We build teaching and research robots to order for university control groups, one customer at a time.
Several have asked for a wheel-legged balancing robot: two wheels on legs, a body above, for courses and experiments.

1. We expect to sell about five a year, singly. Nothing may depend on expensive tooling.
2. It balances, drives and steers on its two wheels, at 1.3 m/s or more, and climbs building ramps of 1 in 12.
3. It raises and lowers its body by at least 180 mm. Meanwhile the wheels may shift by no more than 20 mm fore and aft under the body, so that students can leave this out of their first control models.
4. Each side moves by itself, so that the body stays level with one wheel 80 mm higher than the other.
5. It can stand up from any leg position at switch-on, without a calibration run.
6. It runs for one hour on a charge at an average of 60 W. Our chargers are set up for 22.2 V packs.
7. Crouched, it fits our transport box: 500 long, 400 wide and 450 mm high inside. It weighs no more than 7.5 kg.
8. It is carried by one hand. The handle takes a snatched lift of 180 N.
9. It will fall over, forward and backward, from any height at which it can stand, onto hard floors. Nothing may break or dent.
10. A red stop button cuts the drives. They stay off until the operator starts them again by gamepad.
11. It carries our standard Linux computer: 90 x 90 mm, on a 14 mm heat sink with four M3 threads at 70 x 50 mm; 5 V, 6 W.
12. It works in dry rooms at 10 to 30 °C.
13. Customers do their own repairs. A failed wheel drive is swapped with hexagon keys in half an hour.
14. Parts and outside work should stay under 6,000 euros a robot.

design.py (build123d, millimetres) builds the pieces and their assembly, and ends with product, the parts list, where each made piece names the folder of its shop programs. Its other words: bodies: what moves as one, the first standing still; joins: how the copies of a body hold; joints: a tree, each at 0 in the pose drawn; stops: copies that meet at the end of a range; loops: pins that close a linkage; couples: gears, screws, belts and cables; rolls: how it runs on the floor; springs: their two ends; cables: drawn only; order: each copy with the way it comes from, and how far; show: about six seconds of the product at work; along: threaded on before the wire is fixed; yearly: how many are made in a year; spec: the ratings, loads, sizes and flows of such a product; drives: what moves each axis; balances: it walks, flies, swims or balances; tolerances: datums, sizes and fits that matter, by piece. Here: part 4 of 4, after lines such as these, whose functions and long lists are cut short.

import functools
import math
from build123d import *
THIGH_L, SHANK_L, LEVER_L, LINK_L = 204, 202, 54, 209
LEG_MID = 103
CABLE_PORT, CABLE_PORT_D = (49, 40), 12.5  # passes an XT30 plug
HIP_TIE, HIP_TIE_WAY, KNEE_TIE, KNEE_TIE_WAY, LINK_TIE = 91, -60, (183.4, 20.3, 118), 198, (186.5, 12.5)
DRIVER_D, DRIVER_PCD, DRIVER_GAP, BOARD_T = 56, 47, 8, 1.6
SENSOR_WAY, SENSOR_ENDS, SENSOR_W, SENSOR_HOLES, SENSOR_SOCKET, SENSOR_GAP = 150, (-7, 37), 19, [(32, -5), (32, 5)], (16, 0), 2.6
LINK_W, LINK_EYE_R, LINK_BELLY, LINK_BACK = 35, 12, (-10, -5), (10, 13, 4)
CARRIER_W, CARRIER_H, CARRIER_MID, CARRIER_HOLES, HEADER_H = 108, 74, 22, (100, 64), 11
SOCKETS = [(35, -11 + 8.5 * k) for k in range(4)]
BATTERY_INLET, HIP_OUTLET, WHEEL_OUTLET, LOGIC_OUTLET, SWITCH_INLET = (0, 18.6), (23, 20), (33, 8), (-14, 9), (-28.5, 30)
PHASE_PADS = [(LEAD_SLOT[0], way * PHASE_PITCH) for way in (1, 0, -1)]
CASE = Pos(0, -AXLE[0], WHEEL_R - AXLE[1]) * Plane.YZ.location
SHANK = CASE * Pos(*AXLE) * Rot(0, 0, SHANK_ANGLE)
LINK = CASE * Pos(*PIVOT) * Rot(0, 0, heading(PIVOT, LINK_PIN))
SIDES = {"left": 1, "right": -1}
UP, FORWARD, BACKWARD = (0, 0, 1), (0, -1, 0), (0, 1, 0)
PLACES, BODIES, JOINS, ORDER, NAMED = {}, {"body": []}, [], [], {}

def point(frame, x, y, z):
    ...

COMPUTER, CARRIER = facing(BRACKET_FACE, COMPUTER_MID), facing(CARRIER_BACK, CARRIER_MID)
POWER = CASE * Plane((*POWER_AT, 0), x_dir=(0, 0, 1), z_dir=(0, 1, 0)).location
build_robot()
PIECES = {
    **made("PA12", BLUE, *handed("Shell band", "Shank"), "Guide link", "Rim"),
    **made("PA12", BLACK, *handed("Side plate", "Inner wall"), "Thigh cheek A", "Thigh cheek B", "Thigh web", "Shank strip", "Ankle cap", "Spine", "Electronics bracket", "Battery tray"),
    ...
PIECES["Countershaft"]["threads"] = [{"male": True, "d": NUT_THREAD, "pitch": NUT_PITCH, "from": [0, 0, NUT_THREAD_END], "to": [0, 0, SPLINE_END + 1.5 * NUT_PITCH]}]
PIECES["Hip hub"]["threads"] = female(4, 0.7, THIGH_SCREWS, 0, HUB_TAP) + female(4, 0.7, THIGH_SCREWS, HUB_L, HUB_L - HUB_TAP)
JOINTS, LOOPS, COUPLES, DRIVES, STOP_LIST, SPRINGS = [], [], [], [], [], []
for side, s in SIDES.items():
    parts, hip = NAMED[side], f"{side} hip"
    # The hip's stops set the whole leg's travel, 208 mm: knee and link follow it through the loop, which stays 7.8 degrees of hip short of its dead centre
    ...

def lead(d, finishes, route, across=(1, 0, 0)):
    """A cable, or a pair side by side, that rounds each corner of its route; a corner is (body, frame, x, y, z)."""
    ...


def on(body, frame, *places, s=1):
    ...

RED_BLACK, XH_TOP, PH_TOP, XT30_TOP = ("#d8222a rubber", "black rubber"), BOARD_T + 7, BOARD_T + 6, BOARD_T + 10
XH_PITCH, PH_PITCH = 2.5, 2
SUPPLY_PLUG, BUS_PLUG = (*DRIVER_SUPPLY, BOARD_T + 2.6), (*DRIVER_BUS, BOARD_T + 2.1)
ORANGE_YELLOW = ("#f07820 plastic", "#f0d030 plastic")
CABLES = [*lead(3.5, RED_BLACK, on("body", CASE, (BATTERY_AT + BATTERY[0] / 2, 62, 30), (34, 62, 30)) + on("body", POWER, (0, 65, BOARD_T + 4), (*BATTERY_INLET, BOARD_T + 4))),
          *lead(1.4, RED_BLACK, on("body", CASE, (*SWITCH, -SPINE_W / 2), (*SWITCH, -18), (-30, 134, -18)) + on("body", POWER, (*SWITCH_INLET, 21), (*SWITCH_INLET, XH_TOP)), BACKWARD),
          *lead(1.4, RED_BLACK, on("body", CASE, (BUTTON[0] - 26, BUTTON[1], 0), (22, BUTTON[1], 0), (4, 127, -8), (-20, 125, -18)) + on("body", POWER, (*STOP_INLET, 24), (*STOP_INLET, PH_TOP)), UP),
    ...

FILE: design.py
for side, s in SIDES.items():
    shank, link, (hip_board, wheel_board), (px, py) = f"{side} shank", f"{side} link", NAMED[side]["boards"], CABLE_PORT
    outlets = [on("body", POWER, (s * x, y, XT30_TOP), (s * x, y, rise)) for (x, y), rise in ((HIP_OUTLET, 37), (WHEEL_OUTLET, 23))]
    arch = (on("body", CASE, (-12, 172, 21), (-4, 172, 60), (42, 158, 57)) + on("body", hip_board, (49, *SUPPLY_PLUG[1:])) if s > 0
            else on("body", hip_board, (53, 12, 44), (53, *SUPPLY_PLUG[1:])))
    CABLES += lead(4.5, ["#c8b89a fabric"], outlets[0] + arch + on("body", hip_board, SUPPLY_PLUG))

    def down_leg(lane):
        """From the tie on the link's back, behind the link's eye and over the spring into the shank: clear of the gap that the web closes."""
        tie, eye, low = LINK_TIE[1] - 2 + lane, LINK_EYE_R + 5 + lane, KNEE_TIE[1] - 2.3 + lane
        return (on(link, LINK, (LINK_TIE[0] - 9, tie, LEG_MID), (LINK_TIE[0] + 4, tie, LEG_MID), (LINK_L - 6, eye + 2, LEG_MID), (LINK_L + eye + 2, eye + 2, LEG_MID), s=s)
                + on(shank, SHANK, (238, -eye - 2, 107), (228 - lane, 2, 114), (218 - lane, low, KNEE_TIE[2]), (190, low, KNEE_TIE[2]), (172, low - 0.5, KNEE_TIE[2]), s=s))

    # The leads to the wheel keep to the wall, clear of the battery's way out. Their loop hangs free between its ties; it is booked on the link
    loop = ((184, -8, 136), (224, -20, 148), (220, -42, 132), (194, -40, 116)) if s > 0 else ((182, 4, 131), (204, -6, 130), (204, -22, 130), (192, -30, 120))
    CABLES += lead(2.6, RED_BLACK, outlets[1] + on("body", CASE, (-2, 121, 36), (px - 6, 98, 36), (px - 6, 98, 69), (px - 2, py + 22, 69), (px, py - 1.6, 69), (px, py - 1.6, 90), (px, py - 1.6, 123), (80, 30, 123), s=s)
                   + on(link, CASE, (125, 12, 127), *loop, s=s) + down_leg(0) + on(shank, wheel_board, (65, *SUPPLY_PLUG[1:]), SUPPLY_PLUG), BACKWARD)
    x, y = SOCKETS[2 if s > 0 else 1]
    for lane, pins, level in ((57, 3.75, 100), (59.5, -3.75, 92)):
        start = on("body", CARRIER, (x + pins, y, XH_TOP), (x + pins, y, lane - 40), (lane, y, lane - 40))
        start += on("body", CASE, (-50, 48, lane)) if s > 0 else on("body", CASE, (-65, 20, lane), (lane - 112, 20, lane - 14), (lane - 112, 20, -lane))
        start += on("body", CASE, (lane - 108, level, lane), s=s)
        to_hip = on("body", hip_board, (36, BUS_PLUG[1], 26), (36, *BUS_PLUG[1:]), BUS_PLUG)
        to_wheel = (on("body", CASE, (20, level, lane), (px - 14, level - 4, 71.5), (px - 4, py + 20, 71.5), (px, py + 3, 71.5), (px, py + 3, 88), (px, py + 3, 123), (88, 50, 123), s=s)
                    + on(link, CASE, (150, 42, 124), (196, 12, 124), (186, -26, 108), s=s) + down_leg(4) + on(shank, SHANK, (100, 12, 119), s=s) + on(shank, wheel_board, (45, *BUS_PLUG[1:]), BUS_PLUG))
        if s > 0 and pins > 0:
            # The left hip's lead hangs in a loop by the band
            CABLES += lead(1.8, ORANGE_YELLOW[:1], start[:2] + on("body", CASE, (-132, 26, 54), (-157, 24, 73), (-153, 74, 73), (-122, 116, 70), (-78, 108, 66), (-48, level, lane)) + to_hip, UP)
        else:
            CABLES += lead(1.8, ["white plastic"], start + (to_hip if pins > 0 else to_wheel), UP)
    # The hip sensor's lead passes under the carrier and the bracket
    x, y = SOCKETS[0][0] + s * 1.5 * PH_PITCH, SOCKETS[0][1]
    CABLES += lead(1, ["black rubber"] * 3, on("body", CARRIER, (x, y, PH_TOP), (x, y, 16), (x, -CARRIER_H / 2 - 6, 16)) + on("body", CASE, (-56, -21, x), (-30, -12, x - 12 + s * 2))
                   + on("body", NAMED[side]["sensor"], (*SENSOR_SOCKET, 24), (*SENSOR_SOCKET, BOARD_T + 4)))
    for body, board in (("body", hip_board), (shank, wheel_board)):
        for x, y in PHASE_PADS:
            CABLES += lead(1.6, ["black rubber"], on(body, board, (x, y, 0), (x, 0.8 * y, -DRIVER_GAP - 8)), UP)


product = {
    "name": "Wheel-legged balancing robot",
    "yearly": 5,
    "pieces": PIECES,
    "bodies": BODIES,
    "joins": JOINS,
    "joints": JOINTS,
    "loops": LOOPS,
    "couples": COUPLES,
    "stops": STOP_LIST,
    "springs": SPRINGS,
    "drives": DRIVES,
    "balances": True,
    "rolls": {"along": [0, -1, 0], "wheels": [[f"{side} wheel", NAMED[side]["tyre"]] for side in SIDES]},
    # Battery rail: 6S pack, 22.2 V, 30 A fuse; 2.5 mm2 red and black lead, XT60, to the power board.
    # Drive rail: 22.2 V, 24 A lasting and 32 A in a jump, through two transistor banks in series on the power board; the mushroom button's closed contact (two-way PH lead) or the main switch opens both.
    # A latch keeps it off when the button is released, until the operator starts again from the gamepad. A black four-core XH lead to the carrier takes that command, the button's state and the voltage behind each bank.
    # A chopper on the power board holds that rail under 27.5 V in a landing: two resistors, 540 W.
    # Logic rail: 5 V 2 A converter, fed ahead of that switch by a 2 A fuse and the main switch (two-way XH lead, 0.5 A); orange and yellow lead from a three-way XH to the carrier's seven-way XH, which it shares with the four-core lead. The carrier feeds the computer by its header.
    # Each driver makes its own 3.3 V, 0.1 A. The carrier makes 3.3 V, 0.1 A, for the inertial sensor (SPI), the hip sensors and the CAN transceivers.
    # The drivers bear 20 A. A gap pad joins each bridge to its motor's aluminium plate, and a thermistor there cuts the current back from 80 degrees C.
    # Hip motors, 16 A peak: a driver behind each, three soldered phase leads; sleeved 2 x 1.5 mm2 lead, XT30 at both ends.
    # Wheel motors, 20 A peak: a driver in each ankle, three soldered phase leads; 1.5 mm2 red and black pair past the knee, XT30 at both ends.
    # Encoders: a magnetic sensor on each driver, facing the rotor's magnet. Commands: CAN leads, orange to the left hip and white to the others, a six-way XH for each leg on the carrier and GH on each driver.
    # Hip sensors: an absolute magnetic sensor under each end of the battery tray, facing the thigh's magnet; three black wires each (3.3 V, ground, pulse width), one six-way PH for both on the carrier and GH on the sensor.
    # The gamepad's receiver sits in the computer's USB socket. There are no brakes and no fans.
    "cables": CABLES,
    "order": ORDER,
    "tolerances": {"together": [["Hip hub", "Output pulley"]]},
    "show": [{"move": {"roll": 300}, "seconds": 1.5},
             {"move": {"left hip": 16, "right hip": 16}, "seconds": 1},
             {"move": {"left hip": -24, "right hip": -24}, "seconds": 0.8},
             {"move": {"left hip": 6, "right hip": -8}, "seconds": 1},
             {"move": {"left hip": 0, "right hip": 0}, "seconds": 0.6},
             {"move": {"roll": 0}, "seconds": 1.5}],
    "spec": {"grams": 5600, "volts": 22.2, "watts": 60, "run_hours": 1,
             # Hip torque at which the clutch slips, and the robot snatched up by its spine at three times its weight
             "loads": [{"joint": f"{side} hip", "newton_metres": 22} for side in SIDES] + [{"on": "Spine-1", "newtons": 180, "way": list(UP), "at": point(CASE, 0, 153, 0)}]},
}
